**Tethered underwater ROV with three grippers**

**Who and why**
- Student teams flying pool missions. They must fetch, carry and place objects under a pilot's control from the poolside.

**What it must do**
- Work to 12 m deep in fresh water.
- Move and turn in all six directions, and float up slowly if left alone.
- Carry three grippers, each good for 1 kg weighed in water:
  - front: objects up to 90 mm wide, which may be smooth and wet
  - front: thin bars and loops
  - rear: handles and lines
- Keep its hold when the current fails.
- Give the pilot a forward view with depth, and lit views of the working areas. The extra views are aimed by hand before a dive.
- Report heading and depth.

**What it connects to**
- Surface supply: 48 V, 30 A at most (1,440 W)
- Ethernet
- Compressed air at 2.75 bar

**Limits**
- Within 1,000 mm long, 700 mm wide and 550 mm high, with grippers and cameras in any position.
- No more than 25 kg in air, carried by two people.
- It is hauled in by its tether: 650 N, pulling straight astern.
- All electronics and fuses must come out for repair without taking the frame apart.

**Volume and cost**
- Two vehicles a year.
- A middle-priced product: sound bought components are welcome, luxury is not.

**Who makes it**
- A small jobbing workshop for machined and sheet parts.
- Moulds and dies cannot be paid back.
- Students assemble it with hand tools.

The designer's answer:

**What the pool asks for**

At 12 m the water presses with 0.118 MPa. That is mild, so plastics are possible for the pressure parts if they are stiff enough. The harder figures are the supply, 1,440 W for everything, and the grip: 1 kg in water pulls with 9.8 N, and a smooth wet object must be held by friction. Two vehicles a year rule out tooling. Every shape has to come from sheet, bar, tube or a printer.

**Eight thrusters, all canted**

I buy flooded 12 V thrusters of 36 N and 17 A, because they need no shaft seal. The usual layout is four lying flat and four upright. At 30 degrees from the fore-and-aft line, the flat four give 4 x 36 x cos 30 = 125 N ahead, and the upright four give 144 N of lift. If all eight are canted 45 degrees up or down as well, each one helps in every direction: 8 x 36 x cos 45 x cos 30 = 176 N ahead and 204 N vertically. They also leave the middle free for a large housing. Four sit above and four mirror them below, which gives six independent combinations of thrust.

These are ceilings. Eight at full current need 8 x 17 x 12 = 1,632 W, more than the supply has, and a propeller gives less astern. The computer therefore throttles all of them together from 28 A.

The thrusters are armed in water only, which wets their bearings. Yet that is where a student reaches for the vehicle at the poolside, and an open duct would let a finger onto a blade. So both ends of all eight ducts have guards of sintered nylon. Their slots are just under 6 mm wide and lie at least 13 mm from the blades; for people of 14 and over, ISO 13857 asks for 10 mm. The nose guard is a cone, because it has to pass over the motor's arms. Both are bonded to the duct's lips with polyurethane sealant, which a knife cuts free for repair: even at 0.5 MPa, the 320 mm2 of the narrower lip hold 160 N. The guards cover about 30 % of the opening and cost some of the thrust above, which has to be measured.

**Two bent plates as the frame**

Separate thruster brackets would mean eight more parts to align. Instead, each of two 4 mm plates of 5052 has four corner tabs bent up at the right angle in plan. The upright part of the thrust, 25 N, acts about 55 mm outside a tab. On a section 72 x 4 mm that is 1,400 / 192 = 7 MPa. 5052 bends well, and laser and brake need no tooling. Four slotted 20 x 20 profiles, 275 mm long, join the plates. Slot nuts take gussets, lamps and camera mounts without a tapped hole for each. Turned feet hold the deck's underside 92 mm off the floor, which leaves the lower thrusters about 17 mm.

**One dry housing, and its heat**

Two smaller tubes would double the large seals and send power leads through the water between them. One tube of 205 mm bore takes a row of four converters with a speed controller on each flank, and a 156 mm wide control board above them. I turn it from ABS with a 6 mm wall. Hoop stress is 0.118 x 108.5 / 6 = 2 MPa. Buckling decides: for 299 mm between stiff flanges and a modulus of 2.2 GPa, 0.92 x E x (t/R)^2.5 / (L/R) gives about 0.55 MPa, over four times the load.

The front window is cast acrylic, nominally 15 mm. Even at 13 mm its centre sees 1.24 x 0.118 x (102.5/13)^2 = 9 MPa. Cast sheet varies in thickness, so the rim is milled to 13 mm from the wet side, and the O-ring seals on the untouched cast face. The bolts draw down on a ring faced to 5 mm, so machined sizes set the squeeze, not the spanner.

ABS insulates, and converters and controllers lose about 90 W. So the rear cap is 6 mm aluminium. The converters stand on an aluminium tray with three heat pipes, and a block bolts the tray to the cap. I estimate 0.45 K/W, so 60 deg C in water of 20; this must be measured. The cap also carries every socket. Thruster, lamp, valve, canister and camera leads have different plugs, so none fits a socket of another kind.

Each converter gives 40 A at 12 V and feeds two thrusters, whose controllers are limited to 20 A each from the rail.

**Grip from 2.75 bar**

Electric grippers would need sealed drives and a share of scarce current. Air is there already. Exhaust into the water would cost 1.2 of the 2.75 bar at depth, so it returns to the surface by a second hose. Valves with closed centres shut the air in when current fails.

For 90 mm objects I want jaws that stay parallel, so each hangs on a parallelogram of acetal links. They open to 2 x (29.5 + 38.2 - 13.5 - 0.8) = 107 mm between the pads. The linkage is weakest when shut, where a jaw gets about a tenth of the rod's force. One 25 mm piston pulls 113 N, which leaves 11 N a jaw and holds 2 x 11 x 0.4 x 0.85 = 7.5 N on wet rubber: too little. A tandem with two pistons on one rod pulls 226 N, presses with 22 N and holds 15 N.

The rear jaws interleave, three plates passing between two. A 25 mm cylinder gives about 23 N at the pads when they are nearly shut, and again 15 N of hold. With the same links a 20 mm cylinder would hold about 10 N, which leaves no margin.

The narrow gripper holds by shape: a hooked finger closes into the channel of a fixed one, which carries the load. A 20 mm cylinder pushing 86 N is enough: about 25 N reach the hook's tip, against 9.8 N for 1 kg.

The jaws and links turn on stainless sleeves, 6 mm outside, each longer than what turns on it; only the wide drive links have pressed pins at the rod block. Bolts can be drawn tight and nothing binds. Acetal sheet comes oversize, so these pieces are faced to thickness. Rod blocks are milled 6061; the rear gripper's base and the narrow cylinder's cradle are sintered nylon, since their shapes would take many set-ups to mill.

**Eyes, lights and lift**

A stereo camera looks through the main window. Four small cameras and four lamps sit at the posts in milled ABS boxes with O-rings. Each camera has two clamped joints with arc slots, for tilt and pan. Compass and inertial sensor get a canister on the roof, away from the motor currents.

The housing displaces about 14.6 litres. Rigid foam under the top plate supplies the rest, with more on the right, where two grippers hang.

The tether is shackled to an M8 eye bolt in an aluminium bulkhead under the top plate. Four tenons take the pull. The eye lies 23 mm below the plate, so 650 N x 23 mm tips the block over half its 9.5 mm thickness: 3.1 kN on three M4 bolts, about 1 kN each.

**Assembly and repair**

Valves and grippers go onto the open deck first, then feet, posts and rails. The housing is closed and vacuum-tested on the bench, then lowered in. Lamps, cameras, top plate and thrusters follow, and the leads are plugged in last. For repair, the rear jaws are shut, the air dumped, plugs and hoses pulled and the bulkhead removed. Ten bolts come out from behind, their nuts stay captive, and the cap draws out the whole carrier.

**Check against the brief**

- 12 m: met by calculation. The window's 9 MPa stand against about 70, and the cap sees 2 x 1.24 x 0.118 x (117.5/6)^2 = 112 MPa between its holes, against 240. Seals to be tested; the makers must confirm IP68 at 12 m.
- Six directions: met by layout. Full thrust on all eight at once is not available, and the guards' loss is to be measured.
- Slow rise when left alone: to be tested. I estimate a few hundred grams of lift, and the foam is shaved to trim.
- 1 kg a gripper: 15 N against 9.8 N for both friction grippers, assuming friction of 0.4; to be tested. The narrow one holds by shape. Lines under about 15 mm are open: the shut rear jaws enclose them but don't clamp them, so the pads must grow.
- 90 mm objects: met, 107 mm.
- Hold without current: the valves shut the air in, but for how long isn't shown; slow leakage to be tested.
- Views, heading and depth: fitted; coverage of the working areas to be tested.
- 48 V, 30 A: met by throttling from 28 A, if that is quick enough for bursts; to be tested.
- Ethernet: four data pins in the tether connector; link to be tested.
- Size: met, about 875 x 610 x 460 mm with jaws in mid-swing and cameras turned out.
- 25 kg: 22 kg estimated, to be weighed; 108 N a handle.
- 650 N on the tether: met at the bulkhead's bolts, which yield at 1.8 kN even in the softest A4. The plate is open: its three webs at the bolts alone would see 14,950 / 68 = 220 MPa, over the 190 or so of 5052-H32. It needs a stiffening strip there, and its bending is to be tested.
- Repair without dismantling the frame: met, though the bulkhead must come off.
- Hand tools: met; even the captive nuts are drawn in with a bolt.
- Cost: not costed; quotes are due before release.

I accept one weak spot: the jaws have no position sensors, so the pilot judges by camera. Heat stays open. In water of 25, 90 W reach the 65 deg C at which the computer throttles, so long runs in warm pools need a better path to the cap, or the buyer's consent to less thrust, not yet asked.

design.py (build123d, millimetres) builds the pieces and their assembly, and ends with product, the parts list, where each made piece names the folder of its shop programs. Its other words: bodies: what moves as one, the first standing still; joins: how the copies of a body hold; joints: a tree, each at 0 in the pose drawn; loops: pins that close a linkage; cables: drawn only; order: each copy with the way it comes from, and how far; show: about six seconds of the product at work; yearly: how many are made in a year; spec: the ratings, loads, sizes and flows of such a product; drives: what moves each axis; tools: tool points with their payload; balances: it walks, flies, swims or balances. Part 1 of 4:

FILE: design.py
"""Tethered ROV: eight canted thrusters, one pressure housing, three pneumatic grippers.

Places are given over the deck plate's top face; the window faces -y.
"""
import math

from build123d import *


# ---- frame
DECK = 96  # deck plate's top face over the floor
PLATE_T, BEND_R = 4, 4
PLATE_END, PLATE_WAIST = 246, 189  # half length; half width in the middle
POST, POST_L, POST_X, POST_Y = 20, 275, 180, 145  # profile 20 x 20, slot 6
SLOT_W, SLOT_LIP, SLOT_DEEP, POST_BORE = 6.2, 1.8, 6.2, 4.2
POST_TAP = 15  # M5 in the core's lower end
ROOF = POST_L + PLATE_T  # top plate's upper face
TAB_ANGLE, TAB_OUT = 30, 269  # a tab's outer face: its angle to the y axis, and its distance from the middle
TAB_MID, TAB_W, TAB_H, TAB_R = 69, 72, 68, 17  # along a tab, sizes run from the foot of that perpendicular
TAB_FOOT = (22, 120)
TAB_SPARE = [(44, 47), (55, 57)]
GUSSET_L, GUSSET_H, GUSSET_T, GUSSET_WEB = 40, 38, 5, 3
GUSSET_FOOT, GUSSET_UP = (17, 31.5), (17, 30)
RAIL_L, RAIL_H, RAIL_T, RAIL_PITCH = 362, 64, 10, 17
RAIL_ROWS = (-20, 0, 20)
FOOT_X, FOOT_Y, FOOT_D, FOOT_L, FOOT_ROUND, FOOT_TAP = 142, 128, 24, DECK - PLATE_T, 3, 23
SLAT_PITCH, DECK_PITCH = 30.5, 21  # of the slots in both plates, and of the holes between the deck's
M3, M4, M5, M6, M8 = 3.4, 4.5, 5.5, 6.6, 9  # clearance holes
LEAD_IN = 0.8  # at the mouths of bores
CORNER_R = 1.6  # the least inside corner of a routed piece
SLEEVE = (6, 4.4)  # each pivot's bolt is drawn tight on a sleeve, which is longer than all that turns on it
PIVOT, CLOSE_M4 = 6.1, 4.1  # bores for a sleeve, and for a 4 mm pin or bolt

# ---- thrusters: the origin lies on the axis, over the middle of the pad; the nose points to +z, the pad to -x
THRUST_TILT, THRUST_S, THRUST_H = 45, 59, 24  # the pad's middle along the tab, and over the plate
PAD_X, PAD_ACROSS, PAD_TAP, PAD_HOLE = 52.5, 19, 6, 3.6  # the T200's pad: four M3, 19 across opposite holes
DUCT_R, DUCT_IN, DUCT_OUT, THROAT_R = 48.5, 24, -19.5, 39.3
HUB_R, NOSE_Z, NOSE_TIP, TAIL_TIP = 19.5, 40, 66.5, -44
ROTOR_R, ROTOR_L, STATOR_R, SHAFT_R = 17.5, 27, 14, 2.5  # the motor's sizes
ARM_SCREW_Z, ARM_SINK, NOSE_SEAT, LEAD_Z = 18, 1.2, 7, 45
NOSE_SCREWS = [(0, 14), (0, -14)]
PROP_R, PROP_PITCH, PROP_Z = 37.5, 76, 9
GRILLE_EDGES, GRILLE_RIB = (43, 37.2, 35.4, 29.6, 27.8, 22), 2  # radii of the guards' slots, from outside in: under 6 wide, they keep fingers out

# ---- pressure housing, along y
AXIS_Z, BORE, TUBE_D, FLANGE_D = 137, 205, 217, 265
BOLT_R, BOLTS = 117.5, 10
BARREL_REAR, BARREL_L, BARREL_FLANGE = 152, 299, 9
GASKET_T, SPOOL_L, SPOOL_FLANGES = 5, 43, (8, 12)
GASKET_SQUEEZE, GASKET_SLEEVE, CANISTER_SLEEVE = 1, (10, 6.4), (5, 3.2)  # both gaskets are drawn down onto sleeves
WINDOW_D, WINDOW_T, WINDOW_PROUD = 222, 15, 5
WINDOW_RIM, WINDOW_FIELD = 13, 202  # cast sheet varies by 1.9, so the rim round this field is milled to size, under the thinnest sheet
SEAT_D, SEAT_DEEP = WINDOW_D + 1, WINDOW_RIM - WINDOW_PROUD  # with room for the acrylic to grow
COLLAR_D, COLLAR_T = 248, 8  # it backs the seat, behind the spool's front flange
CUSHION_T, RING_T, CAP_T = 7, 6, 6
SEAL_CORD, SEAL_DEEP, SEAL_W, SEAL_D = 3, 2.3, 4, 208  # O-ring grooves
SADDLE_T, SADDLE_W, SADDLE_SCREW = 12, 96, 20
NUT_SEAT, NUT_KNURL, NUT_SHANK = 8, 8.1, 5  # the rear cap's nuts stay in the flange and the saddle by a knurled shank
YOKE_Y, YOKE_W, YOKE_SCREW = 71, 70, 26
YOKE_LAP, STRAP_T = (-12, 80), 6  # two straps close each yoke to a ring; they lap it between these heights over the housing's axis
TAP_DEEP = 14  # of blind M4 threads
GLAND_H, GLAND_TAIL = 19, 6  # M12 x 1.5
SOCKET_HEX, SOCKET_NOSE, PLUG_H, PLUG_PIN = 4, 10, 32, 5  # the cap's connectors
CODINGS = {  # the threads in the cap and in the sleeve, the pins' number and diameter, their circle's radius: a plug goes into no socket of another kind
    "thruster": (14, 16, 3, 3, 4), "lamp": (12, 12, 2, 1.5, 2.5), "valve": (12, 12, 3, 1, 3), "canister": (12, 12, 4, 1, 3), "camera": (12, 12, 5, 1, 3)}
CAP_SOCKETS = {  # x and z from the housing's axis
    **{(use, side): (side * x, z) for side in (1, -1) for use, x, z in [
        ("upper front", 28, 58), ("front camera", 42, 34), ("rear camera", 56, 58), ("upper rear", 70, 34),
        ("lower front", 14, -34), ("lower rear", 42, -34), ("front lamp", 70, -34), ("rear lamp", 56, -10)]},
    "canister": (-14, 34), "narrow valve": (0, -10), "rear valve": (28, -10), "wide valve": (-28, -10)}
TETHER_PORT, VENT, DEPTH_PORT, TETHER_TAIL = (0, 84), (84, -10), (-84, -10), 7
BULKHEAD_Y, BULKHEAD_T, BULKHEAD_W, BULKHEAD_H = 231, 9.5, 110, 36  # under the top plate
EDGE_PITCH, EDGE_SLOT, AIR_X, AIR_Z = 28, 15, 35, 252
EYE_D, EYE_BORE, EYE_COLLAR, EYE_SHANK = 36, 20, 20, 25  # an eye to DIN 580, M8, between the air couplings takes the tether's pull
FLOAT_T, FLOAT_Y = 25, (-103.5, -78, -38.5, 103, 128.5)  # trim floats under the top plate, by their rear faces
WING_X, WING_FLOATS = 55, {1: 4, -1: 1}  # more floats, from there outward and most on the right, where two grippers hang
STERN_FLOAT, STERN_FLOAT_AT = (46, 92, 30), (130.5, 176)  # one at each side bears the heat bridge, the bulkhead and the plugs
GROMMET_HOLE, CANISTER_LEAD = 8, (-26, 90)

# ---- electronics carrier: x and z from the housing's axis
CARRIER_R, CARRIER_IN, CARRIER_T = 101.5, 90, 8
CARRIER_Y = (-125, -77, 55)  # the rings' front faces
CARRIER_RODS = [(side * x, z) for side in (1, -1) for x, z in [(86, 42), (67, -68)]]
CARRIER_FLAT, CARRIER_STEP, CARRIER_ARM = -81, 75, 38.5
SPACER_TUBE, CARRIER_POST_D = (8, 5), 10
TRAY_W, TRAY_T, TRAY_SINK, TRAY_GAP = 76, 6, 6.8, 0.5  # the gap is left at both its ends
HEAT_PIPE, HEAT_PIPE_X, HEAT_PIPE_Y = (10.5, 4, 250), (-27, 0, 27), 20  # 8 mm pipes, flattened, in the tray's grooves
BRIDGE_L, BRIDGE_H, BRIDGE_SCREW_X = 44, 18, 26  # the block between tray and rear cap
CONVERTER, CONVERTER_Y = (74, 32, 70), [-94 + 46 * k for k in range(4)]
CONVERTER_FEET, CONVERTER_STUDS, FIN_PITCH = 15, 28, 5.6
FIN_BOSSES = [(-5 * FIN_PITCH, 5), (2 * FIN_PITCH, 22)]
ESC, ESC_Z = (7, 30, 50), -37
FUSE_HOLDER, FUSE_Y, FUSE_Z = (7, 16, 7), -3, -72  # one under each speed controller, y from its middle
LOGIC_Y, TERMINAL_Y, BRIDGE_Y, INLET_Y = 88, 119, BARREL_REAR - BRIDGE_L / 2, 141
INLET_H = 14
CAPACITOR_AT = (68, -47)
BOARD_W, BOARD_FRONT, BOARD_REAR, BOARD_T, BOARD_Z = 156, -126, 14, 2, -3
BOARD_SCREWS = [(side * CONVERTER_STUDS, CONVERTER_Y[k] + 4) for side in (1, -1) for k in (0, 2)]
COMPUTER_Y, COMPUTER_T, STANDOFF = -72, 1.6, 22
COMPUTER_SCREWS = [(x, COMPUTER_Y + y) for x in (29, -29) for y in (43, -43)]
VARISTOR_AT = (-22, -121)
TERMINALS = {"supply": 0, "narrow valve": 17, "wide valve": -17, "rear valve": 44, "canister": -45,  # along the board's rear edge
             **{(use, side): side * x for side in (1, -1) for use, x in [("rear lamp", 58), ("front lamp", 70)]}}
TERMINAL_ROW, SERIAL_AT, DEPTH_AT, INLET_AT = 5, (35, -42), (-48, -27), (48, -29)
SIGNAL_PLUGS = [(70, y) for y in (-98, -56, -40, -24)]  # each side, one for each speed controller
BRACKET_EAR, CAMERA_SCREW = (92, -23), (15, -20)
STEREO_T, STEREO_SINK = 28, 2
STEREO_SCREWS = [(side * x, z) for side in (1, -1) for x, z in [(47, -3), (19, -40)]]
FAN, FAN_T, FAN_PITCH, FAN_BORE, FAN_HUB, FAN_Z = 50, 15, 40, 47.2, 25, 72.5  # on the last ring
FAN_SCREWS = [(side * FAN_PITCH / 2, FAN_Z + FAN_PITCH / 2) for side in (1, -1)]

# ---- lamps and cameras: z is the way they look, the origin the middle of the back
LAMP_X, LAMP_Z, LAMP, LAMP_PITCH, LAMP_ROOM = 218, 93.5, 52, 21, 25
LAMP_BODY, LAMP_PANE, LAMP_CUSHION, LAMP_LID, LAMP_EAR, LAMP_SLIT = 20, 5, 5, 10, 7, 3
CAMERA, CAMERA_PITCH, CAMERA_ROOM = 57, 23.5, 29
CAMERA_BODY, CAMERA_PANE, CAMERA_LID, CAMERA_RECESS = 35, 10, 7, 8
BOX_R, BOX_FLOOR, BOX_TAP = 5, 6, 16.5
BOX_CORD, BOX_SEAL_W, BOX_SEAL_DEEP, BOX_LAND = 2, 2.7, 1.5, 6.5
LAMP_PAD, LAMP_PAD_FITTED = 1, 0.8  # it leads the lamp's heat into the brass gland
LED_BASE, CUT_OUT, CUT_OUT_Y = 5, (13.5, 2.4, 5.4), 11  # a thermal cut-out stands on the LED's base, beside the lens
MOUNT_Z, MOUNT_D, MOUNT_T, MOUNT_ARM = 202, 56, 5, 49
MOUNT_BOLT, MOUNT_SWING, MOUNT_SLOT, MOUNT_NECK, CAMERA_DROP = 20, 70, 4.5, 20, 10
MOUNT_BEND, MOUNT_R = 25, 7.5  # where the bend starts, and its inner radius
MOUNT_TOP = MOUNT_BEND + MOUNT_R + MOUNT_T
TILT_PILOT, PAN_PILOT, PILOT_L, PILOT_DEEP, PAN_DOWEL = 8, 4.2, 2.5, 2.8, 8  # pilots lie shut in between blind holes
HANGER_W, HANGER_T, HANGER_NUT = 64, 8, 5
PAN_NUT, PAN_NUT_R, PAN_NUT_PLAY = (12, 4), 1.3, 0.2  # round-edged flat bar: at the bolt's 0.5 N m it presses on the hanger with 10 MPa
CAMERA_AIM = {-1: (27, 6.5), 1: (24, 10)}  # front and rear: degrees down and inward
PAN_INWARD = 24  # there the box meets its mount

# ---- canister and handles
CANISTER_Y, CANISTER_D, CANISTER_BORE, CANISTER_H = 35, 41, 32, 41
CANISTER_FLANGE, CANISTER_BOLT_R, CANISTER_EAR = 62, 26.5, 41
CANISTER_BASE, CANISTER_GASKET, CANISTER_RIM = 6, 4, 5
SENSOR_SCREWS, SENSOR_TAP = [(6, -10), (-6, -10)], 12  # off its middle, so that it fits only facing forward
HANDLE_X, HANDLE_SCREW, HANDLE_AXIS, HANDLE_SOLE, HANDLE_SEAT = 148, 43, 18, 7, 23
LOOP_T, LOOP_REACH, LOOP_IN, LOOP_OUT, TRUNNION = 14, 53, 60, 71, 9

# ---- air cylinders to ISO 6432: nose M22 x 1.5, ports G1/8
AIR_BAR = 2.75
CYL_BORE, CYL_ROD, CYL_TUBE, CYL_FLATS = 20, 8, 22, 25  # the narrow gripper's, which pushes; rod end M8
PULL_BORE, PULL_ROD, PULL_TUBE = 25, 10, 26.5  # rod end M10 x 1.25: the two that pull their jaws shut are a size up, for their grip
WIDE_FLATS, REAR_FLATS = 30, 27
WIDE_STAGES = 2  # the wide gripper's is a tandem: two pistons on one rod
CYL_CAP, CYL_DEAD = 16, 60  # CYL_DEAD: length over both caps, less the stroke
CYL_NOSE, CYL_NOSE_L, CYL_ROD_OUT, CYL_THREAD_L, CYL_EYE, CYL_PORT = 22, 20, 24, 20, 11, 9.73
PULL_NOSE_L, PULL_ROD_OUT, PULL_THREAD_L = 22, 28, 22  # BF, WF and AM of ISO 6432 at bore 25
REAR_DEAD, REAR_EYE = 64, 12  # with WF they make its XC, 104 plus the stroke; a size up, the eye lies further from the nose
FITTING_H = 18  # it reaches through the deck
ELBOW_H = 10.5  # from the port's face to the hose
LAYER, LINK_T, LINK_W = 10, 9.5, 10  # acetal sheet comes oversize, so every plate and link on a pivot is faced to its thickness
BLOCK_L, BLOCK_H, BLOCK_PIN, DRIVE_LINK = 12, 3 * LAYER, 15, 37.5
FORK_R = 2.6  # in the rod blocks' forks
BLOCK_BORE, BLOCK_SUNK = 10.5, 4  # a counterbore in the wide and the rear block takes the plain rod behind its thread

# ---- wide gripper: x from its middle plane
WIDE_X, WIDE_Z, WIDE_SHOULDER, WIDE_STROKE, WIDE_OUT = -70, -21.5, -253, 30, 29
WIDE_PIVOT, WIDE_SPAN, WIDE_LINK, WIDE_OPEN = (29.5, -274.5), 21, 92, 24.5
WIDE_BASE_T = 11
PAD_PROUD, PAD_SUNK, PAD_ENDS = 0.8, 2.2, (-84, -29)  # rubber pads in the jaws' fillers
PAD_KEYS = [(-6.8, -77.5), (-5.8, -44.5)]
WIDE_FACE, WIDE_NOTCHES = -13.5, [((-21.5, -61.5), 30), ((-51.5, -36.5), 80)]  # the gripping face, and its notches for pipes
WIDE_DISC = 27.5
WIDE_BLOCK_Y = WIDE_SHOULDER - PULL_ROD_OUT + BLOCK_SUNK - WIDE_OUT - BLOCK_L / 2
WIDE_KNEE = (BLOCK_PIN + DRIVE_LINK - WIDE_PIVOT[0], WIDE_BLOCK_Y - WIDE_PIVOT[1])
WIDE_END = (WIDE_LINK * math.sin(math.radians(WIDE_OPEN)), -WIDE_LINK * math.cos(math.radians(WIDE_OPEN)))
WIDE_JAW_BOLTS = [(0, -78), (0, -40.5), (24, -14)]
CLAMP_Y, CLAMP_L, CLAMP_AXIS = -208, 76, -WIDE_Z - PLATE_T  # the cylinder's clamp
CLAMP_GRIP = CYL_DEAD + WIDE_STROKE - 2 * CYL_CAP - 0.3
CLAMP_SCREWS = [(k * SLAT_PITCH - WIDE_X, side * DECK_PITCH) for k in (-1.5, -3.5) for side in (1, -1)]

# ---- narrow gripper: outlines are in y and z
NARROW_X, NARROW_Z, NARROW_SHOULDER, STROKE = 100, 26, -236, 25
FINGER_PIVOT, FINGER_PIN, BLOCK_PIN_Z = (-319, -15), (-302, 4), -1
FINGER_HALF, FINGER_CHANNEL, FINGER_FLOOR, SHORT_LINK_T = 12, 5.5, -26, 5
FINGER_BOLTS = [(-205, -32), (-180, -32)]
HOOK_STEP, HOOK_TIP_T, LINK_PLAY = -344, 5, 0.2  # in front of its step the hook is thinner, and so finds the channel
SHOE_TOE, SHOE_H, SHOE_PLAY = 9, 8, 0.1  # the rod block slides on the channel's floor, which takes the links' tilting load off the rod
CRADLE_SCREW_X, CRADLE_SCREW_Y, CRADLE_SOLE = 17, (-212, -197, -182), 9
NARROW_BLOCK_Y = NARROW_SHOULDER - CYL_ROD_OUT - BLOCK_L / 2
NARROW_EYE_Y = NARROW_SHOULDER + CYL_DEAD + STROKE + CYL_EYE
NARROW_PORTS = (NARROW_SHOULDER + CYL_CAP / 2, NARROW_SHOULDER + CYL_DEAD + STROKE - CYL_CAP / 2)

# ---- rear gripper: x from its middle plane
REAR_X, REAR_Z, REAR_SHOULDER, REAR_WALL = 131, 15, 246, 9.5
REAR_PIVOT = (38, 266)
REAR_BLOCK_Y = REAR_SHOULDER + PULL_ROD_OUT - BLOCK_SUNK + STROKE + BLOCK_L / 2
REAR_EYE_Y = REAR_SHOULDER - REAR_DEAD - STROKE - REAR_EYE
REAR_KNEE = (BLOCK_PIN + DRIVE_LINK - REAR_PIVOT[0], REAR_BLOCK_Y - REAR_PIVOT[1])
REAR_JAW_BOLTS = [(20, 111), (-3, 64)]
REAR_GAP, REAR_PAD, REAR_PAD_KEY = 2 * LAYER - LINK_T, (71.5, 94, 3), (7, 82.5)  # between the plates: a rubber pad's ends, back and key
TIP_EDGE, TIP_BEVEL, BEVEL_CLEAR = ((4.25, 138), (2.05, 161)), 2, 0.5  # bevels on both faces lead the tips past each other
REAR_BASE_BOLTS = [(-38, 212), (-38, 232), (22, 222)]
REAR_HOSES = [(REAR_X - REAR_FLATS / 2 - ELBOW_H, y) for y in (197, 211)]
REAR_HALF, GUARD_AT, GUARD_X, GUARD_T = 46, (251.5, -LAYER), 60, 4  # the line guard's stud in y and z, and its inner face

# ---- valves under the deck: x and y of the coil's end, the turn about z, and the side that supply and exhaust lie on
VALVE, VALVE_COIL, COIL_W, VALVE_SCREWS = (82, 26, 26), 9, 10, (53, 74)
VALVE_SEAM, VALVE_PANEL = 38, (20, 16, 0.5)  # where the coils' cover ends, and the sunk panel on it
VALVES = {"narrow": (48, -53, 0, 1), "rear": (82, 34, 0, -1), "wide": (-48, -53, 180, -1)}
SUPPLY_PORTS, EXHAUST_PORTS, WORK_PORTS = (32, 60), (18, 46), (46, 60)  # supply and exhaust pass through to the next valve
THROTTLE_L, THROTTLE_D = 24, 9  # a flow control in each work port
CABLE_WINDOW, CABLE_WINDOW_SIZE = (0, 204), (96, 36, 8)  # in the deck
TIE_Y, TIE_DROP, TIE_T, TIE_W = (124, 166), 30, 1, 2.5  # cable ties

LOW = (Align.CENTER, Align.CENTER, Align.MIN)
HIGH = (Align.CENTER, Align.CENTER, Align.MAX)
SIDES = (1, -1)
CORNERS = [(sx, sy) for sy in (-1, 1) for sx in SIDES]


# ---------------------------------------------------------------- drawing helpers
def rounded_corner(before, corner, after, radius):
    """Where a round of that radius leaves the first leg, its middle, and where it joins the second."""
    u, v = (before - corner).normalized(), (after - corner).normalized()
    half = math.radians(u.get_angle(v)) / 2
    leg = radius / math.tan(half)
    return corner + u * leg, corner + (u + v).normalized() * (radius / math.sin(half) - radius), corner + v * leg


def outline(*points):
    """A face through corners (x, y), or (x, y, radius) where they are rounded."""
    at = [Vector(p[0], p[1]) for p in points]
    turns = [rounded_corner(at[k - 1], at[k], at[(k + 1) % len(at)], p[2]) if len(p) > 2 else (at[k],) for k, p in enumerate(points)]
    edges = []
    for turn, following in zip(turns, turns[1:] + turns[:1]):
        if len(turn) > 1:
            edges.append(Edge.make_three_point_arc(*turn))
        if (following[0] - turn[-1]).length > 1e-6:
            edges.append(Edge.make_line(turn[-1], following[0]))
    face = Face(Wire(edges))
    return face if face.normal_at().Z > 0 else -face


def symmetric(*half):
    """The corners of the right half, and their mirror images."""
    return [*half, *[(-p[0], *p[1:]) for p in reversed(half) if p[0]]]


def four(*points):
    """Each point in all four quadrants."""
    return sorted({(sx * x, sy * y) for x, y in points for sx, sy in CORNERS})


def polar(radius, count, start=0):
    return [(radius * math.cos(a := math.radians(start + 360 * k / count)), radius * math.sin(a)) for k in range(count)]


def square_of_bolts(pitch):
    return [(i * pitch, j * pitch) for j in (1, 0, -1) for i in (-1, 0, 1) if i or j]


def holes(points, d):
    """Round holes in the open sketch."""
    with Locations(*points):
        Circle(d / 2, mode=Mode.SUBTRACT)


def slots(points, length, width, rotation=0):
    with Locations(*points):
        SlotOverall(length, width, rotation, mode=Mode.SUBTRACT)


def facing(origin, z, x=None):
    """A place whose z axis points that way."""
    return Plane(origin=origin, z_dir=z, x_dir=x or ((0, 1, 0) if abs(Vector(z).X) > 0.9 else (1, 0, 0))).location


def drilled(places, d, depth):
    """Holes in the open part, from each place down its z axis."""
    with Locations(*places):
        Cylinder(d / 2, depth, align=HIGH, mode=Mode.SUBTRACT)


def tapped(places, d, depth, pitch):
    """Blind threads in the open part, with the core hole three pitches deeper."""
    drilled(places, d, depth)
    drilled(places, d - pitch, depth + 3 * pitch)


def flat(sketch, thickness):
    with BuildPart() as part:
        extrude(sketch, amount=thickness)
    return part.part


def turned(*profile):
    """A body of revolution about z from corners (radius, z)."""
    with BuildPart() as part:
        with BuildSketch(Plane.XZ):
            add(outline(*profile))
        revolve(axis=Axis.Z)
    return part.part


def tube(outside, bore, length):
    return turned((bore / 2, 0), (outside / 2, 0), (outside / 2, length), (bore / 2, length))


def hexagon(flats, low, high):
    with BuildPart() as part:
        with BuildSketch(Plane.XY.offset(low)):
            RegularPolygon(flats / 2, 6, major_radius=False)
        extrude(amount=high - low)
    return part.part


# ---------------------------------------------------------------- frame
def tab_axes(sx, sy):
    """At that corner: the way out through the tab, and the way along it toward the plate's end."""
    c, s = math.cos(math.radians(TAB_ANGLE)), math.sin(math.radians(TAB_ANGLE))
    return Vector(sx * c, sy * s), Vector(-sx * s, sy * c)


def plate_blank():
    """What stays flat of either plate, with the holes that both have."""
    def foot(sx, sy, end):
        out, along = tab_axes(sx, sy)
        return out * (TAB_OUT - PLATE_T - BEND_R) + along * TAB_FOOT[end]
    with BuildSketch() as blank:
        with BuildLine():
            for side in SIDES:
                ThreePointArc(foot(1, side, 1), (0, side * PLATE_END), foot(-1, side, 1))
                ThreePointArc(foot(side, 1, 0), (side * PLATE_WAIST, 0), foot(side, -1, 0))
            for corner in CORNERS:
                Line(foot(*corner, 0), foot(*corner, 1))
        make_face()
        holes(four(*[(POST_X, POST_Y + side * (POST / 2 + y)) for side in SIDES for y in GUSSET_FOOT]), M4)
        slots(four((158, 161), (166, 161), (158, 182), (166, 182)), 12, 3, 90)  # for cable ties; 3 wide
    return blank.sketch


def tab_sketch():
    """A thruster tab over its bend: x along it, y up from the plate's outer face."""
    with BuildSketch() as tab:
        left, right = TAB_MID - TAB_W / 2, TAB_MID + TAB_W / 2
        add(outline((left, BEND_R), (right, BEND_R), (right, TAB_H, TAB_R), (left, TAB_H, TAB_R)))
        with Locations((THRUST_S, THRUST_H)), PolarLocations(PAD_ACROSS / 2, 4, 45):
            Circle(PAD_HOLE / 2, mode=Mode.SUBTRACT)
        holes(TAB_SPARE, 4)
    return tab.sketch


def top_plate_sketch():
    with BuildSketch() as plate:
        add(plate_blank())
        Ellipse(75, 30, mode=Mode.SUBTRACT)
        holes([(0, 182)], 29)
        holes([CANISTER_LEAD], GROMMET_HOLE)
        holes([(x, CANISTER_Y + y) for x, y in CANISTER_BOLTS if y > 0], 4)  # for the tips of the canister's bolts
        last = (EDGE_PITCH * 4.5, BULKHEAD_Y - 2)  # set back from the edge
        with Locations(*four(*[(EDGE_PITCH * (k + 0.5), BULKHEAD_Y) for k in range(4)], last)):
            Rectangle(EDGE_SLOT, 10, mode=Mode.SUBTRACT)
        with Locations(*four(*[(144, y) for y in (119, 142, 171, 195)])):
            Rectangle(10, 10, mode=Mode.SUBTRACT)
        with Locations(*four(*[(x, 104) for x in (26, 49, 76, 99)])):
            Rectangle(12, 10, mode=Mode.SUBTRACT)
        holes(four(*[(EDGE_PITCH * k, BULKHEAD_Y) for k in range(5)], (YOKE_SCREW, YOKE_Y), (CANISTER_EAR, CANISTER_Y)), M4)
        holes(four((144, 130.5), (144, 183), (37.5, 104), (87.5, 104), (158, 216), (87, 44), (87, 0)), 4)
        holes([(20 * k + 10, 138) for k in range(-4, 4)], 4)
        holes(four((HANDLE_X, HANDLE_SCREW)), M5)
        slots([(SLAT_PITCH * k, -165) for k in range(-3, 4)], 66, 4, 90)
        slots([(62, 156), (-62, 156)], 108, 4)
        slots([(0, 122)], 186, 4)
        slots(four((106, 75)), 42, 4)
    return plate.sketch


def valve_place(name):
    x, y, turn, _ = VALVES[name]
    return Pos(x, y, -PLATE_T) * Rot(0, 0, turn)


def deck_plate_sketch():
    cradle = [(NARROW_X + side * CRADLE_SCREW_X, y) for side in SIDES for y in CRADLE_SCREW_Y]
    fixings = cradle + [(REAR_X + x, y) for x, y in REAR_BASE_BOLTS] + [(side * SADDLE_SCREW, y) for side in SIDES for y in SADDLE_Y]
    hoses = [(NARROW_X, y) for y in NARROW_PORTS]
    eyes = [(NARROW_X, NARROW_EYE_Y), (REAR_X, REAR_EYE_Y)]
    taken = fixings + hoses + eyes + REAR_HOSES
    free = lambda x, y: all(math.dist((x, y), p) > 10 for p in taken) and not (abs(x) < 55 and 180 < y)
    with BuildSketch() as plate:
        add(plate_blank())
        RectangleRounded(190, 180, 25, mode=Mode.SUBTRACT)
        with Locations(CABLE_WINDOW):
            RectangleRounded(*CABLE_WINDOW_SIZE, mode=Mode.SUBTRACT)
        holes(REAR_HOSES, GROMMET_HOLE)
        slots([(SLAT_PITCH * k, -191) for k in range(-4, 3)], 84, 4, 90)
        slots([(SLAT_PITCH * k, 191) for k in (-4, -3, -2, 2)], 84, 4, 90)
        holes([p for p in four(*[(SLAT_PITCH * (k + 0.5), 229 - DECK_PITCH * j) for k in range(4) for j in range(6)]) if free(*p)], 4)
        for sx, sy in CORNERS:  # a fan of slots at each side
            for x, y, length, lean in [(155, 79, 58, -13), (155, 52, 54, -6), (156, 22, 44, -6)]:
                if (sx * x, sy * y) != (155, -52):
                    slots([(sx * x, sy * y)], length, 4, sx * sy * lean)
        holes(fixings, M4)
        holes(four((FOOT_X, FOOT_Y)), M6)
        holes(four((POST_X, POST_Y)), M5)
        holes(hoses, 11)
        holes(eyes, M8)
        holes([tuple((valve_place(name) * Pos(x, 0, PLATE_T)).position)[:2] for name in VALVES for x in VALVE_SCREWS], M3)
    return plate.sketch


def bent_plate(sketch):
    """A plate from z = 0 up, with a tab bent up at each corner."""
    with BuildPart() as plate:
        extrude(sketch, amount=PLATE_T)
        for sx, sy in CORNERS:
            out, along = tab_axes(sx, sy)
            start = out * (TAB_OUT - PLATE_T - BEND_R) + along * TAB_FOOT[sx * sy > 0] + Vector(0, 0, PLATE_T + BEND_R)
            with BuildSketch(Plane(origin=start, x_dir=out, z_dir=out.cross(Vector(0, 0, 1)))):
                Circle(BEND_R + PLATE_T)
                Circle(BEND_R, mode=Mode.SUBTRACT)
                Rectangle(20, 20, align=(Align.MIN, Align.MAX), mode=Mode.INTERSECT)
            extrude(amount=TAB_FOOT[1] - TAB_FOOT[0])
            face = out * (TAB_OUT - PLATE_T * (sx * sy > 0)) + Vector(0, 0, PLATE_T)
            with BuildSketch(Plane(origin=face, x_dir=along, z_dir=along.cross(Vector(0, 0, 1)))):
                add(tab_sketch())
            extrude(amount=PLATE_T)
    return plate.part


def make_top_plate():
    return bent_plate(top_plate_sketch())


def make_deck_plate():
    """Drawn as it is bent, tabs up; it is turned over about y in the frame."""
    return bent_plate(mirror(deck_plate_sketch(), Plane.YZ))


def post_outline():
    r = POST / 2
    half = [(r, r - 0.8), (r, SLOT_W / 2), (r - SLOT_LIP, SLOT_W / 2), (r - SLOT_LIP, 5.5), (6.5, 5.5), (r - SLOT_DEEP, 2.8)]
    side = [(x, -y) for x, y in half] + half[::-1]
    return [(x * c - y * s, x * s + y * c) for c, s in [(1, 0), (0, 1), (-1, 0), (0, -1)] for x, y in side]


def make_post():
    with BuildPart() as post:
        with BuildSketch():
            add(outline(*post_outline()))
            Circle(POST_BORE / 2, mode=Mode.SUBTRACT)
        extrude(amount=POST_L)
        drilled([facing((POST / 2, 0, AXIS_Z + z), (1, 0, 0)) for z in RAIL_ROWS], M3, POST)
        drilled([facing((POST / 2, 0, MOUNT_Z), (1, 0, 0))], TILT_PILOT, PILOT_DEEP)
        drilled([Rot(180, 0, 0)], 5, POST_TAP)
    return post.part


def make_gusset():
    """x runs along the plate and y along the post; the web lies on z = 0."""
    with BuildPart() as gusset:
        with BuildSketch():
            add(outline((0, 0), (GUSSET_L, 0), (GUSSET_L, GUSSET_T), (GUSSET_T, GUSSET_H), (0, GUSSET_H)))
        extrude(amount=POST)
        with BuildSketch(Plane.XY.offset(GUSSET_WEB)):
            add(outline((GUSSET_T, GUSSET_T, 3.5), (GUSSET_L + 1, GUSSET_T), (GUSSET_L + 1, GUSSET_H + 1), (GUSSET_T, GUSSET_H + 1)))
        extrude(amount=POST, mode=Mode.SUBTRACT)
        drilled([facing((x, 0, POST / 2), (0, -1, 0)) for x in GUSSET_FOOT] + [facing((0, y, POST / 2), (-1, 0, 0)) for y in GUSSET_UP], M4, GUSSET_T)
    return gusset.part


def make_side_rail():
    with BuildSketch() as rail:
        RectangleRounded(RAIL_L, RAIL_H, 10)
        holes([(side * POST_Y, z) for side in SIDES for z in RAIL_ROWS], M3)
        holes(four(*[(RAIL_PITCH * k, RAIL_ROWS[2]) for k in (*range(8), 10)], *[(RAIL_PITCH * k, 0) for k in (2, 4, 6)]), M3)
    return flat(rail.sketch, RAIL_T)


FOOT_PROFILE = [(0, 0), (FOOT_D / 2 - 1.5, 0), (FOOT_D / 2 + 0.2, -52, 600), (FOOT_D / 2 - 1.4, -FOOT_L, FOOT_ROUND), (0, -FOOT_L)]


def make_foot():
    with BuildPart() as foot:
        add(turned(*FOOT_PROFILE))
        tapped([Pos()], 6, FOOT_TAP, 1)
    return foot.part


# ---------------------------------------------------------------- thruster, a bought unit
ARMS = [Rot(0, 0, 90 * k) * facing((DUCT_R, 0, ARM_SCREW_Z), (1, 0, 0)) for k in range(4)]  # where the base is screwed to the duct


def strut(root, tip, thickness):
    """A faired strut along x from (radius, z, chord) to (radius, z, chord)."""
    with BuildPart() as part:
        for r, z, chord in (root, tip):
            with BuildSketch(Plane.YZ.offset(r)), Locations((0, z)):
                Ellipse(chord / 2, thickness / 2, rotation=90)
        loft()
    return part.part


def make_thruster_duct():
    with BuildPart() as land:  # a flat round the head of an arm's screw
        with BuildSketch(Plane.YZ):
            add(outline((-11.5, 0.2), (-8.5, -0.9), (8, -0.9), (8, 0.2)))
        extrude(amount=5.5, both=True)
    with BuildPart() as duct:
        add(turned((DUCT_R, DUCT_IN, 1.4), (DUCT_R, 6), (DUCT_R - 0.6, 6), (DUCT_R - 1.2, -6, 80), (DUCT_R - 3, DUCT_OUT, 0.8), (DUCT_R - 5.5, DUCT_OUT, 0.8),
                   (THROAT_R, -4, 40), (THROAT_R, 15, 20), (DUCT_R - 3.5, DUCT_IN, 1.4)))
        add(turned((0, -3), (HUB_R, -3), (HUB_R, -18, 1.5), (16, -19), (16, -28, 22), (3, TAIL_TIP + 1, 3), (0, TAIL_TIP)))  # tail cone
        with PolarLocations(0, 4, 45):
            add(strut((HUB_R - 3, -13, 12), (DUCT_R - 4.5, -13, 8), 4))
        with BuildSketch(Plane.YZ.offset(-PAD_X)):
            RectangleRounded(23, 23, 6, rotation=45)
        extrude(amount=8)
        with PolarLocations(THROAT_R + 1, 4), Locations((0, 0, ARM_SCREW_Z - 5)):
            Box(10, 8, 12, align=LOW, mode=Mode.SUBTRACT)  # pockets for the base's arms
        with Locations(*ARMS[:2], ARMS[3]):
            add(land.part, mode=Mode.SUBTRACT)
        drilled([arm * Pos(0, 0, 4) for arm in ARMS], 6, ARM_SINK + 4)
        drilled(ARMS, 3.2, 5)
        drilled([facing((-PAD_X, y, z), (-1, 0, 0)) for y, z in PAD_POINTS], 3, PAD_TAP)
    return duct.part


def make_thruster_base():
    with BuildPart() as base:
        add(turned((4, 4), (5, 4), (5, ROTOR_L + 0.5), (HUB_R, ROTOR_L + 0.5), (HUB_R, NOSE_Z), (6, NOSE_Z), (6, 32), (4, 32)))
        with PolarLocations(0, 4):
            add(strut((HUB_R - 2, 34, 11), (THROAT_R + 3, 19, 8), 4))
        with PolarLocations(THROAT_R + 3.5, 4), Locations((0, 0, ARM_SCREW_Z - 5)):
            Box(5, 7.4, 10, align=LOW)
        drilled(ARMS, 3, 8.2)
        drilled([Pos(x, y, NOSE_Z) for x, y in NOSE_SCREWS], 3, 9)
    return base.part


def make_thruster_nose_cone():
    with BuildPart() as nose:
        with BuildSketch(Plane.XZ), Locations((0, NOSE_Z)):
            Ellipse(HUB_R, NOSE_TIP - NOSE_Z)
            Rectangle(HUB_R, NOSE_TIP, align=(Align.MIN, Align.MIN), mode=Mode.INTERSECT)
        revolve(axis=Axis.Z)
        screws = [Pos(x, y, NOSE_TIP) for x, y in NOSE_SCREWS]
        drilled(screws, 6.5, NOSE_TIP - NOSE_Z - NOSE_SEAT)
        drilled(screws, 3.2, NOSE_TIP - NOSE_Z)
        drilled([facing((-HUB_R - 1, 0, LEAD_Z), (-1, 0, 0))], 6.5, 10)
    return nose.part


def make_thruster_stator():
    with BuildPart() as stator:
        with BuildSketch(Plane.XY.offset(8)):
            Circle(STATOR_R)
            with PolarLocations(STATOR_R - 2, 9):
                Rectangle(7, 1.6, mode=Mode.SUBTRACT)
            Circle(5, mode=Mode.SUBTRACT)
        extrude(amount=14)
    return stator.part


def make_thruster_rotor():
    """The magnet cup with its shaft and collar."""
    return turned((0, 0), (ROTOR_R, 0), (ROTOR_R, ROTOR_L), (STATOR_R + 0.4, ROTOR_L), (STATOR_R + 0.4, 2.9), (SHAFT_R, 2.9), (SHAFT_R, 33.1), (5.5, 33.1), (5.5, 38), (0, 38))


def make_thruster_bearing():
    return turned((SHAFT_R + 0.04, -1), (5, -1), (5, 0), (4, 0), (4, 6), (SHAFT_R + 0.04, 6))


def make_left_propeller():
    with BuildPart() as blade:
        for r, chord, sweep in [(15, 27, 0), (24, 24, 0), (31, 18, 1), (PROP_R - 0.5, 12, 2)]:
            with BuildSketch(Plane.YZ.offset(r)), Locations((-sweep, PROP_Z)):
                Ellipse(chord / 2, 1, rotation=-math.degrees(math.atan(PROP_PITCH / (2 * math.pi * r))))
        loft()
    with BuildPart() as screw:
        add(turned((0, -2), (HUB_R + 0.3, -2), (HUB_R + 0.3, ROTOR_L), (0, ROTOR_L)))
        with PolarLocations(0, 3, 60):
            add(blade.part)
        drilled([Pos(0, 0, ROTOR_L)], 2 * ROTOR_R, ROTOR_L)
    return screw.part


def make_right_propeller():
    return mirror(make_left_propeller(), Plane.XZ)


def make_thruster_screw():
    return turned((0, -6), (1.5, -6), (1.5, 0), (2.9, 0), (2.9, 1.3), (0, 1.3)) - hexagon(1.5, 0.2, 1.3)


def finger_guard(*profile):
    """Rings on eight ribs, cut from a body of revolution; made here and bonded to the bought duct."""
    with BuildPart() as guard:
        add(turned(*profile))
        with BuildSketch():
            for k, r in enumerate(GRILLE_EDGES):
                Circle(r, mode=Mode.SUBTRACT if k % 2 else Mode.ADD)
            with PolarLocations(0, 4, angular_range=180):
                Rectangle(2 * DUCT_R, GRILLE_RIB, mode=Mode.SUBTRACT)
        extrude(amount=NOSE_TIP, both=True, mode=Mode.SUBTRACT)
    return guard.part


def make_nose_guard():
    """It lies on the duct's front lip and passes over the motor's arms; its rim is thin, to clear the tie on the tab."""
    return finger_guard((20, 38.2), (41.3, DUCT_IN), (47, DUCT_IN), (47, DUCT_IN + 1.2), (43.4, DUCT_IN + 1.2), (20, 40.8))


def make_tail_guard():
    """It lies on the duct's rear lip, round the tail cone."""
    return finger_guard((16.4, DUCT_OUT - 2), (44.8, DUCT_OUT - 2), (44.8, DUCT_OUT), (16.4, DUCT_OUT))


# ---------------------------------------------------------------- pressure housing: z runs forward
SADDLE_Y = (BARREL_REAR - BARREL_L + BARREL_FLANGE + SADDLE_T / 2, BARREL_REAR - BARREL_FLANGE - SADDLE_T / 2)
PAD_POINTS = polar(PAD_ACROSS / 2, 4)
REAR_BOLTS, FRONT_BOLTS = polar(BOLT_R, BOLTS), polar(BOLT_R, BOLTS, 180 / BOLTS)
SADDLE_BOLTS = [p for p in REAR_BOLTS if p[1] < -0.9 * BOLT_R]
PLAIN_BOLTS = [p for p in REAR_BOLTS if p not in SADDLE_BOLTS]
LAP_BOLTS = [p for p in REAR_BOLTS if YOKE_LAP[0] < p[1] < YOKE_LAP[1]]
BRIDGE_SCREWS = [(side * BRIDGE_SCREW_X, CARRIER_FLAT + BRIDGE_H / 2) for side in SIDES]


def flanged_tube(length, rear, front):
    return turned((BORE / 2, 0), (FLANGE_D / 2, 0), (FLANGE_D / 2, rear), (TUBE_D / 2, rear), (TUBE_D / 2, length - front),
                  (FLANGE_D / 2, length - front), (FLANGE_D / 2, length), (BORE / 2, length))


def seal_groove():
    """The water presses the O-ring against its inner wall."""
    with BuildSketch() as groove:
        Circle(SEAL_D / 2 + SEAL_W)
        Circle(SEAL_D / 2, mode=Mode.SUBTRACT)
    return groove.sketch


def make_barrel():
    with BuildPart() as barrel:
        add(flanged_tube(BARREL_L, BARREL_FLANGE, BARREL_FLANGE))
        chamfer([e for e in barrel.edges().filter_by(GeomType.CIRCLE) if abs(e.radius - BORE / 2) < 0.01], LEAD_IN)
        drilled([Pos(x, y, z) for x, y in REAR_BOLTS for z in (BARREL_FLANGE, BARREL_L)], M6, BARREL_FLANGE)
        drilled([Pos(x, y, BARREL_FLANGE) for x, y in PLAIN_BOLTS], NUT_SEAT, BARREL_FLANGE)
    return barrel.part


def make_spool():
    with BuildPart() as spool:
        add(flanged_tube(SPOOL_L, *SPOOL_FLANGES))
        with Locations((0, 0, SPOOL_L - SPOOL_FLANGES[1] - COLLAR_T)):
            add(tube(COLLAR_D, BORE, COLLAR_T))
        drilled([Pos(0, 0, SPOOL_L)], SEAT_D, SEAT_DEEP)  # the window's seat
        with BuildSketch(Plane.XY.offset(SPOOL_L - SEAT_DEEP)):
            add(seal_groove())
        extrude(amount=-SEAL_DEEP, mode=Mode.SUBTRACT)
        drilled([Pos(x, y, SPOOL_FLANGES[0]) for x, y in REAR_BOLTS], M6, SPOOL_FLANGES[0])
        drilled([Pos(x, y, SPOOL_L) for x, y in FRONT_BOLTS], 6, SPOOL_FLANGES[1] + COLLAR_T)
    return spool.part


def flange_sketch(bore=BORE):
    with BuildSketch() as ring:
        Circle(FLANGE_D / 2)
        Circle(bore / 2, mode=Mode.SUBTRACT)
        holes(REAR_BOLTS, M6)
    return ring.sketch


def make_flange_gasket():
    """As it is cut: squeezed by a sixth, it spreads to the flanges' edges."""
    with BuildSketch() as gasket:
        Circle(FLANGE_D / 2 - 1.5)
        Circle(BORE / 2 + 1.5, mode=Mode.SUBTRACT)
        holes(REAR_BOLTS, GASKET_SLEEVE[0] + 0.4)
    return flat(gasket.sketch, GASKET_T + GASKET_SQUEEZE)


def make_window_cushion():
    """It spreads the bolts' load over the acrylic."""
    return flat(flange_sketch(), CUSHION_T)


def make_clamp_ring():
    return flat(flange_sketch(), RING_T)


def make_window():
    """It lies on its face z = 0, and seals there on the sheet's own cast surface; the cushion holds it by its milled rim."""
    with BuildPart() as window:
        Cylinder(WINDOW_D / 2, WINDOW_RIM, align=LOW)
        Cylinder(WINDOW_FIELD / 2, WINDOW_T, align=LOW)
        chamfer(window.faces().sort_by(Axis.Z)[0].edges(), 0.5)
    return window.part


def make_window_surround():
    """The front bolts are drawn down on it, so that they hold the window and cannot strain it. It is faced to size: it sets the O-ring's squeeze."""
    return flat(flange_sketch(SEAT_D), WINDOW_PROUD)


def sockets(kind):
    """Where the leads of that kind pass the rear cap."""
    words = {use: (use if isinstance(use, str) else use[0]).split()[-1] for use in CAP_SOCKETS}
    return [at for use, at in CAP_SOCKETS.items() if (words[use] if words[use] in CODINGS else "thruster") == kind]


def make_rear_cap():
    with BuildPart() as cap:
        with BuildSketch():
            Circle(FLANGE_D / 2)
            holes(REAR_BOLTS, M6)
            holes(CARRIER_RODS + BRIDGE_SCREWS, M4)
            for kind, (port_thread, *_) in CODINGS.items():
                holes(sockets(kind), port_thread)  # M14 and M12 x 1.5
            holes([VENT, DEPTH_PORT], 12)  # M12 x 1.5
            holes([TETHER_PORT], 20)  # M20 x 1.5
        extrude(amount=CAP_T)
        with BuildSketch(Plane.XY.offset(CAP_T)):
            add(seal_groove())
        extrude(amount=-SEAL_DEEP, mode=Mode.SUBTRACT)
    return cap.part


def make_housing_saddle():
    """x and y from the housing's axis."""
    with BuildPart() as saddle:
        with BuildSketch():
            add(outline(*symmetric((SADDLE_W / 2, -AXIS_Z), (SADDLE_W / 2, -90))))
            Circle(TUBE_D / 2 + 0.2, mode=Mode.SUBTRACT)
            holes(SADDLE_BOLTS, M6)
        extrude(amount=SADDLE_T)
        drilled([Pos(x, y, SADDLE_T) for x, y in SADDLE_BOLTS], NUT_SEAT, NUT_SHANK + 1)
        tapped([facing((side * SADDLE_SCREW, -AXIS_Z, SADDLE_T / 2), (0, -1, 0)) for side in SIDES], 4, TAP_DEEP, 0.7)
    return saddle.part


def make_housing_yoke():
    """x and y from the housing's axis. Its legs run on straight, so that it drops over the barrel."""
    top, (low, high) = POST_L - AXIS_Z, YOKE_LAP
    with BuildPart() as yoke:
        with BuildSketch() as band:
            Circle(FLANGE_D / 2)
            Rectangle(YOKE_W, top, align=(Align.CENTER, Align.MIN))
            fillet([v for v in band.vertices() if 100 < v.Y < top - 1], 4)
            Circle(TUBE_D / 2 + 0.5, mode=Mode.SUBTRACT)
            Rectangle(TUBE_D + 1, top, align=(Align.CENTER, Align.MAX), mode=Mode.SUBTRACT)
            add(outline(*symmetric((FLANGE_D, low), (FLANGE_D, FLANGE_D))), mode=Mode.INTERSECT)
            holes([p for p in REAR_BOLTS if p[1] > low], M6)
        extrude(amount=SADDLE_T)
        with BuildSketch(Plane.XY.offset(SADDLE_T)):
            add(outline(*symmetric((FLANGE_D, low), (FLANGE_D, high))))
        extrude(amount=-STRAP_T, mode=Mode.SUBTRACT)
        tapped([facing((side * YOKE_SCREW, top, SADDLE_T / 2), (0, 1, 0)) for side in SIDES], 4, TAP_DEEP, 0.7)
    return yoke.part


def make_yoke_strap():
    """The right one; it lies flush in the yoke's lap and reaches under the barrel."""
    gap, high = 0.5, YOKE_LAP[1]
    with BuildSketch() as strap:
        Circle(FLANGE_D / 2)
        Circle(TUBE_D / 2 + 0.5, mode=Mode.SUBTRACT)
        add(outline((gap, -FLANGE_D), (FLANGE_D, -FLANGE_D), (FLANGE_D, high - gap), (gap, high - gap)), mode=Mode.INTERSECT)
        holes(LAP_BOLTS, M6)
    return flat(strap.sketch, STRAP_T)

def make_tether_bulkhead():
    """y runs up from the top plate's underside; four tenons lead the tether's pull into the plate."""
    tenons, width = [EDGE_PITCH * k for k in (-1.5, -0.5, 0.5, 1.5)], EDGE_SLOT - 0.5
    with BuildPart() as block:
        with BuildSketch():
            add(outline(*symmetric((BULKHEAD_W / 2, -BULKHEAD_H, 8), (BULKHEAD_W / 2, 0))))
            with Locations(*[(x, 0) for x in tenons]):
                Rectangle(width, 2 * PLATE_T)
            holes([(x + side * (width / 2 + 1.1), 1.1) for x in tenons for side in SIDES], 2 * CORNER_R)  # reliefs at their roots
            holes([(0, AIR_Z - POST_L)], M8)
            holes([(side * AIR_X, AIR_Z - POST_L) for side in SIDES], 12)  # M12 x 1.5
        extrude(amount=BULKHEAD_T)
        tapped([facing((k * EDGE_PITCH, 0, BULKHEAD_T / 2), (0, 1, 0)) for k in (-1, 0, 1)], 4, TAP_DEEP, 0.7)
    return block.part


def float_sketch():
    """x and y from the housing's axis. Leads lie between it and the top plate; its wings are shaved to trim the vehicle."""
    top, lead = POST_L - AXIS_Z, -CANISTER_LEAD[0]
    with BuildSketch() as block:
        add(outline(*symmetric((100, 85), (150, 113), (150, top - 12), (52, top - 12, 5.5), (52, top),
                               (lead + 7, top), (lead + 7, top - 20, 5.5), (lead - 7, top - 20, 5.5), (lead - 7, top))))
        Circle(TUBE_D / 2 + 1, mode=Mode.SUBTRACT)
    return block.sketch


def make_trim_float():
    return flat(float_sketch(), FLOAT_T)


def make_wing_float():
    with BuildSketch() as wing:
        add(float_sketch())
        with Locations((WING_X, 0)):
            Rectangle(FLANGE_D, FLANGE_D, align=(Align.MIN, Align.MIN), mode=Mode.INTERSECT)
    return flat(wing.sketch, FLOAT_T)


def make_stern_float():
    width, length, thickness = STERN_FLOAT
    with BuildSketch() as block:
        RectangleRounded(width, length, 8)
    return flat(block.sketch, thickness)


# ---------------------------------------------------------------- electronics carrier
COMPUTER_Z = BOARD_Z + BOARD_T + STANDOFF
TRAY_TOP, BRIDGE_TOP = CARRIER_FLAT, CARRIER_FLAT + BRIDGE_H
SPACERS = [b - a - CARRIER_T for a, b in zip(CARRIER_Y, CARRIER_Y[1:])]
CARRIER_POST = BARREL_REAR - CARRIER_Y[2] - CARRIER_T
CARRIER_ROD = CARRIER_Y[2] + CARRIER_T + 12 - CARRIER_Y[0]


def carrier_ring(rod_hole, more_holes, bed=False):
    """A ring with a ledge for the control board and two slotted arms for the computer."""
    ledge, slot = BOARD_Z - 0.2, COMPUTER_Z + COMPUTER_T / 2
    with BuildSketch() as ring:
        Circle(CARRIER_IN)
        Rectangle(2 * CARRIER_R, -2 * CARRIER_FLAT + 0.2, mode=Mode.INTERSECT)
        for side in SIDES:
            add(outline(*[(side * x, y) for x, y in [(CARRIER_ARM, 11), (95, 11), (95, 26), (CARRIER_ARM, 26)]]), mode=Mode.SUBTRACT)
            add(outline(*[(side * x, y) for x, y in [(CARRIER_STEP, -31), (95, -31), (95, 0), (BOARD_W / 2 + 2, 0), (BOARD_W / 2 + 2, ledge), (CARRIER_STEP, ledge)]]), mode=Mode.SUBTRACT)
        with Locations((0, slot)):
            SlotOverall(2 * CARRIER_ARM + 8, 3.6)
        fillet([v for v in ring.vertices() if abs(math.hypot(v.X, v.Y) - CARRIER_IN) < 0.01 and v.Y > -50], CORNER_R)
        if bed:  # for the tray
            with Locations((0, TRAY_TOP - TRAY_T - 0.1)):
                RectangleRounded(TRAY_W + 4, 2 * TRAY_T, CORNER_R, align=(Align.CENTER, Align.MIN))
    with BuildSketch() as disc:
        Circle(CARRIER_R)
        add(ring.sketch, mode=Mode.SUBTRACT)
        with PolarLocations(CARRIER_R, 4):
            RectangleRounded(11, 8, CORNER_R, mode=Mode.SUBTRACT)
        holes(CARRIER_RODS, rod_hole)
        holes([(side * BRACKET_EAR[0], BRACKET_EAR[1]) for side in SIDES], rod_hole)
        holes(more_holes, M4)
    return flat(disc.sketch, CARRIER_T)


def make_front_carrier_ring():
    return carrier_ring(4, [(0, -89)])


def make_carrier_ring():
    return carrier_ring(M4, FAN_SCREWS, bed=True)


def make_short_spacer():
    return tube(*SPACER_TUBE, SPACERS[0])


def make_long_spacer():
    return tube(*SPACER_TUBE, SPACERS[1])


def make_carrier_post():
    with BuildPart() as post:
        Cylinder(CARRIER_POST_D / 2, CARRIER_POST, align=LOW)
        tapped([Pos(0, 0, CARRIER_POST), Rot(180, 0, 0)], 4, TAP_DEEP, 0.7)
    return post.part


SHORT_FEET, LONG_FEET, BRIDGE_FEET = ([(side * CONVERTER_FEET, y) for side in SIDES for y in rows]
                                      for rows in ([*[y + 4 for y in CONVERTER_Y], LOGIC_Y], [TERMINAL_Y, INLET_Y], [BRIDGE_Y]))
TRAY_HOLES = SHORT_FEET + LONG_FEET + BRIDGE_FEET


def make_tray():
    """It carries the converters, which stand on its heat pipes. The underside lies on z = 0."""
    width, depth, length = HEAT_PIPE
    with BuildPart() as tray:
        with BuildSketch():
            add(outline(*symmetric((TRAY_W / 2, CARRIER_Y[0] + CARRIER_T + TRAY_GAP), (TRAY_W / 2, BARREL_REAR - TRAY_GAP))))
        extrude(amount=TRAY_T)
        with BuildSketch(Plane.XY.offset(TRAY_T)), Locations(*[(x, HEAT_PIPE_Y) for x in HEAT_PIPE_X]):
            RectangleRounded(width + 0.2, length + 7, 3.5)
        extrude(amount=-depth, mode=Mode.SUBTRACT)
        with Locations(*[facing((x, y, 0), (0, 0, -1)) for x, y in TRAY_HOLES]):
            CounterSinkHole(M3 / 2, TRAY_SINK / 2, TRAY_T, 90)
    return tray.part


def make_heat_pipe():
    width, depth, length = HEAT_PIPE
    with BuildPart() as pipe:
        with BuildSketch(Plane.XZ), Locations((0, depth / 2)):
            SlotOverall(width, depth)
        extrude(amount=length / 2, both=True)
    return pipe.part


def make_heat_bridge():
    """It stands on the tray's rear end and is drawn against the rear cap, with thermal paste on both faces."""
    with BuildPart() as bridge:
        with BuildSketch():
            with Locations((0, BRIDGE_Y)):
                Rectangle(TRAY_W, BRIDGE_L)
            holes(LONG_FEET, M3)
        extrude(amount=BRIDGE_H)
        tapped([facing((x, y, 0), (0, 0, -1)) for x, y in BRIDGE_FEET], 3, 9, 0.5)
        tapped([facing((x, BARREL_REAR, BRIDGE_H / 2), (0, 1, 0)) for x, _ in BRIDGE_SCREWS], 4, TAP_DEEP, 0.7)
    return bridge.part


def make_converter():
    """The fins face -y; it stands on z = 0."""
    w, d, h = CONVERTER
    with BuildPart() as converter:
        with BuildSketch():
            Rectangle(w, d)
            with Locations((0, -d / 2)), GridLocations(FIN_PITCH, 0, 12, 1):
                Rectangle(3.6, 10, mode=Mode.SUBTRACT)
        extrude(amount=h)
        with BuildSketch(Plane.XZ.offset(d / 2)), Locations(*FIN_BOSSES):
            Circle(2.5)
        extrude(amount=-6)
        drilled([facing((side * CONVERTER_FEET, 4, 0), (0, 0, -1)) for side in SIDES], 3, 8)
        drilled([Pos(side * CONVERTER_STUDS, 4, h) for side in SIDES], 3, 8)
    return converter.part


def tray_unit(w, d, h):
    with BuildPart() as unit:
        Box(w, d, h, align=LOW)
        drilled([facing((side * CONVERTER_FEET, 0, 0), (0, 0, -1)) for side in SIDES], 3, 8)
    return unit.part


def make_logic_converter():
    return tray_unit(60, 36, 22)


def make_inlet_module():
    return tray_unit(60, 18, INLET_H)


def make_terminal_block():
    with BuildPart() as block:
        add(tray_unit(60, 18, 20))
        with Locations((0, 0, 20)), GridLocations(10, 0, 6, 1):
            Cylinder(3, 6, mode=Mode.SUBTRACT)
    return block.part


def make_fan_frame():
    """The air leaves through z = 0."""
    with BuildPart() as frame:
        with BuildSketch():
            RectangleRounded(FAN, FAN, 4.2)
            holes([(0, 0)], FAN_BORE)
            holes(four((FAN_PITCH / 2, FAN_PITCH / 2)), 4.3)
        extrude(amount=FAN_T)
        with BuildSketch():
            Circle(FAN_HUB / 2)
            with PolarLocations((FAN_HUB + FAN_BORE) / 4, 3, -90):
                Rectangle((FAN_BORE - FAN_HUB) / 2 + 1.5, 3.5)
        extrude(amount=2.2)
    return frame.part


def make_fan_rotor():
    with BuildPart() as blade:
        with BuildSketch(Plane.YZ.offset(FAN_HUB / 2 - 2)), Locations((0, 8.6)):
            Rectangle(11, 1, rotation=50)
        extrude(amount=(FAN_BORE - FAN_HUB) / 2 + 1)
    with BuildPart() as rotor:
        add(turned((0, 2.8), (FAN_HUB / 2, 2.8), (FAN_HUB / 2, FAN_T - 0.5, 1), (0, FAN_T - 0.5)))
        with PolarLocations(0, 7):
            add(blade.part)
    return rotor.part


def make_speed_controller():
    with BuildPart() as esc:
        Box(*ESC)
        fillet(esc.edges().filter_by(Axis.X), 3)
    return esc.part


def make_branch_fuse():
    """The holder's back lies on x = 0; its low-profile mini blade fuse is pulled toward +x."""
    with BuildPart() as holder:
        Box(*FUSE_HOLDER, align=(Align.MIN, Align.CENTER, Align.CENTER))
        with BuildSketch(Plane.YZ.offset(FUSE_HOLDER[0])):
            RectangleRounded(10.9, 3.8, 0.5)
        extrude(amount=2)
    return holder.part


def make_capacitor():
    return turned((0, 0), (15, 0, 1.5), (15, SPACERS[0], 1.5), (0, SPACERS[0]))


def make_usb_hub():
    with BuildPart() as hub:
        Box(64, 26, 12, align=LOW)
        fillet(hub.edges().filter_by(Axis.Z), 2)
    return hub.part


def make_control_board():
    with BuildSketch() as board:
        add(outline(*symmetric((BOARD_W / 2, BOARD_FRONT), (BOARD_W / 2, BOARD_REAR))))
        holes(BOARD_SCREWS, 3.2)
        holes(COMPUTER_SCREWS, 2.7)
    return flat(board.sketch, BOARD_T)


def make_varistor():
    with BuildPart() as varistor:
        with Locations(facing((0, 0, 13), (0, 1, 0))):
            Cylinder(6.8, 4)
        fillet(varistor.edges().filter_by(GeomType.CIRCLE), 1.2)
        with Locations(*[(side * 3.75, -side * 0.7) for side in SIDES]):  # its legs stand staggered on their pads, each in a cone of solder
            add(turned((0, 0), (1.4, 0), (1, 1), (1, 9), (0, 9)))
    return varistor.part


def make_computer():
    with BuildPart() as computer:
        with BuildSketch():
            RectangleRounded(80, 100, 3)
            holes([(x, y - COMPUTER_Y) for x, y in COMPUTER_SCREWS], 2.7)
        extrude(amount=COMPUTER_T)
        with BuildSketch(Plane.XY.offset(COMPUTER_T)), Locations((0, -5)), GridLocations(5, 0, 12, 1):
            Rectangle(2.5, 40)  # heat sink
        extrude(amount=20)
        with BuildSketch(Plane.XY.offset(COMPUTER_T)), Locations((0, 40)), GridLocations(16.5, 0, 3, 1):
            Rectangle(14, 19)  # USB and Ethernet sockets
        extrude(amount=15)
        with BuildSketch(Plane.XY.offset(COMPUTER_T)), Locations((0, -38)), GridLocations(11, 11, 4, 2):
            Rectangle(6, 5)
        extrude(amount=2.5)
    return computer.part


def make_camera_bracket():
    """It fills the front ring between its ledges, with an ear behind each; z runs forward from the ring's back."""
    with BuildPart() as bracket:
        with BuildSketch(), Locations((0, CAMERA_SCREW[1])):
            RectangleRounded(2 * CARRIER_STEP - 1, 20, 3)
        extrude(amount=CARRIER_T)
        with BuildSketch(), Locations((0, BRACKET_EAR[1])):
            SlotCenterToCenter(2 * BRACKET_EAR[0], 10)
        extrude(amount=-4)
        drilled([Pos(side * BRACKET_EAR[0], BRACKET_EAR[1]) for side in SIDES], M4, 4)
        screws = [facing((side * CAMERA_SCREW[0], CAMERA_SCREW[1], -4), (0, 0, -1)) for side in SIDES]
        drilled(screws, M4, 4 + CARRIER_T)
        drilled(screws, 9, 6)
    return bracket.part


def make_stereo_camera():
    """Its back lies on z = 0."""
    with BuildPart() as camera:
        with BuildSketch() as case, Locations((0, -27)):
            RectangleRounded(51, 40, 6)
        extrude(amount=STEREO_T)
        with BuildSketch(Plane.XY.offset(10)) as front:
            add(case.sketch)
            with Locations((0, -3)):
                SlotOverall(110, 26)
            fillet([v for v in front.sketch_local.vertices() if abs(v.Y + 16) < 0.01 and abs(v.X) < 30], 5)
        extrude(amount=STEREO_T - 10)
        drilled([Pos(x, y, STEREO_T) for x, y in STEREO_SCREWS], 5, STEREO_SINK)
        drilled([facing((side * CAMERA_SCREW[0], CAMERA_SCREW[1], 0), (0, 0, -1)) for side in SIDES], 4, 8)
    return camera.part
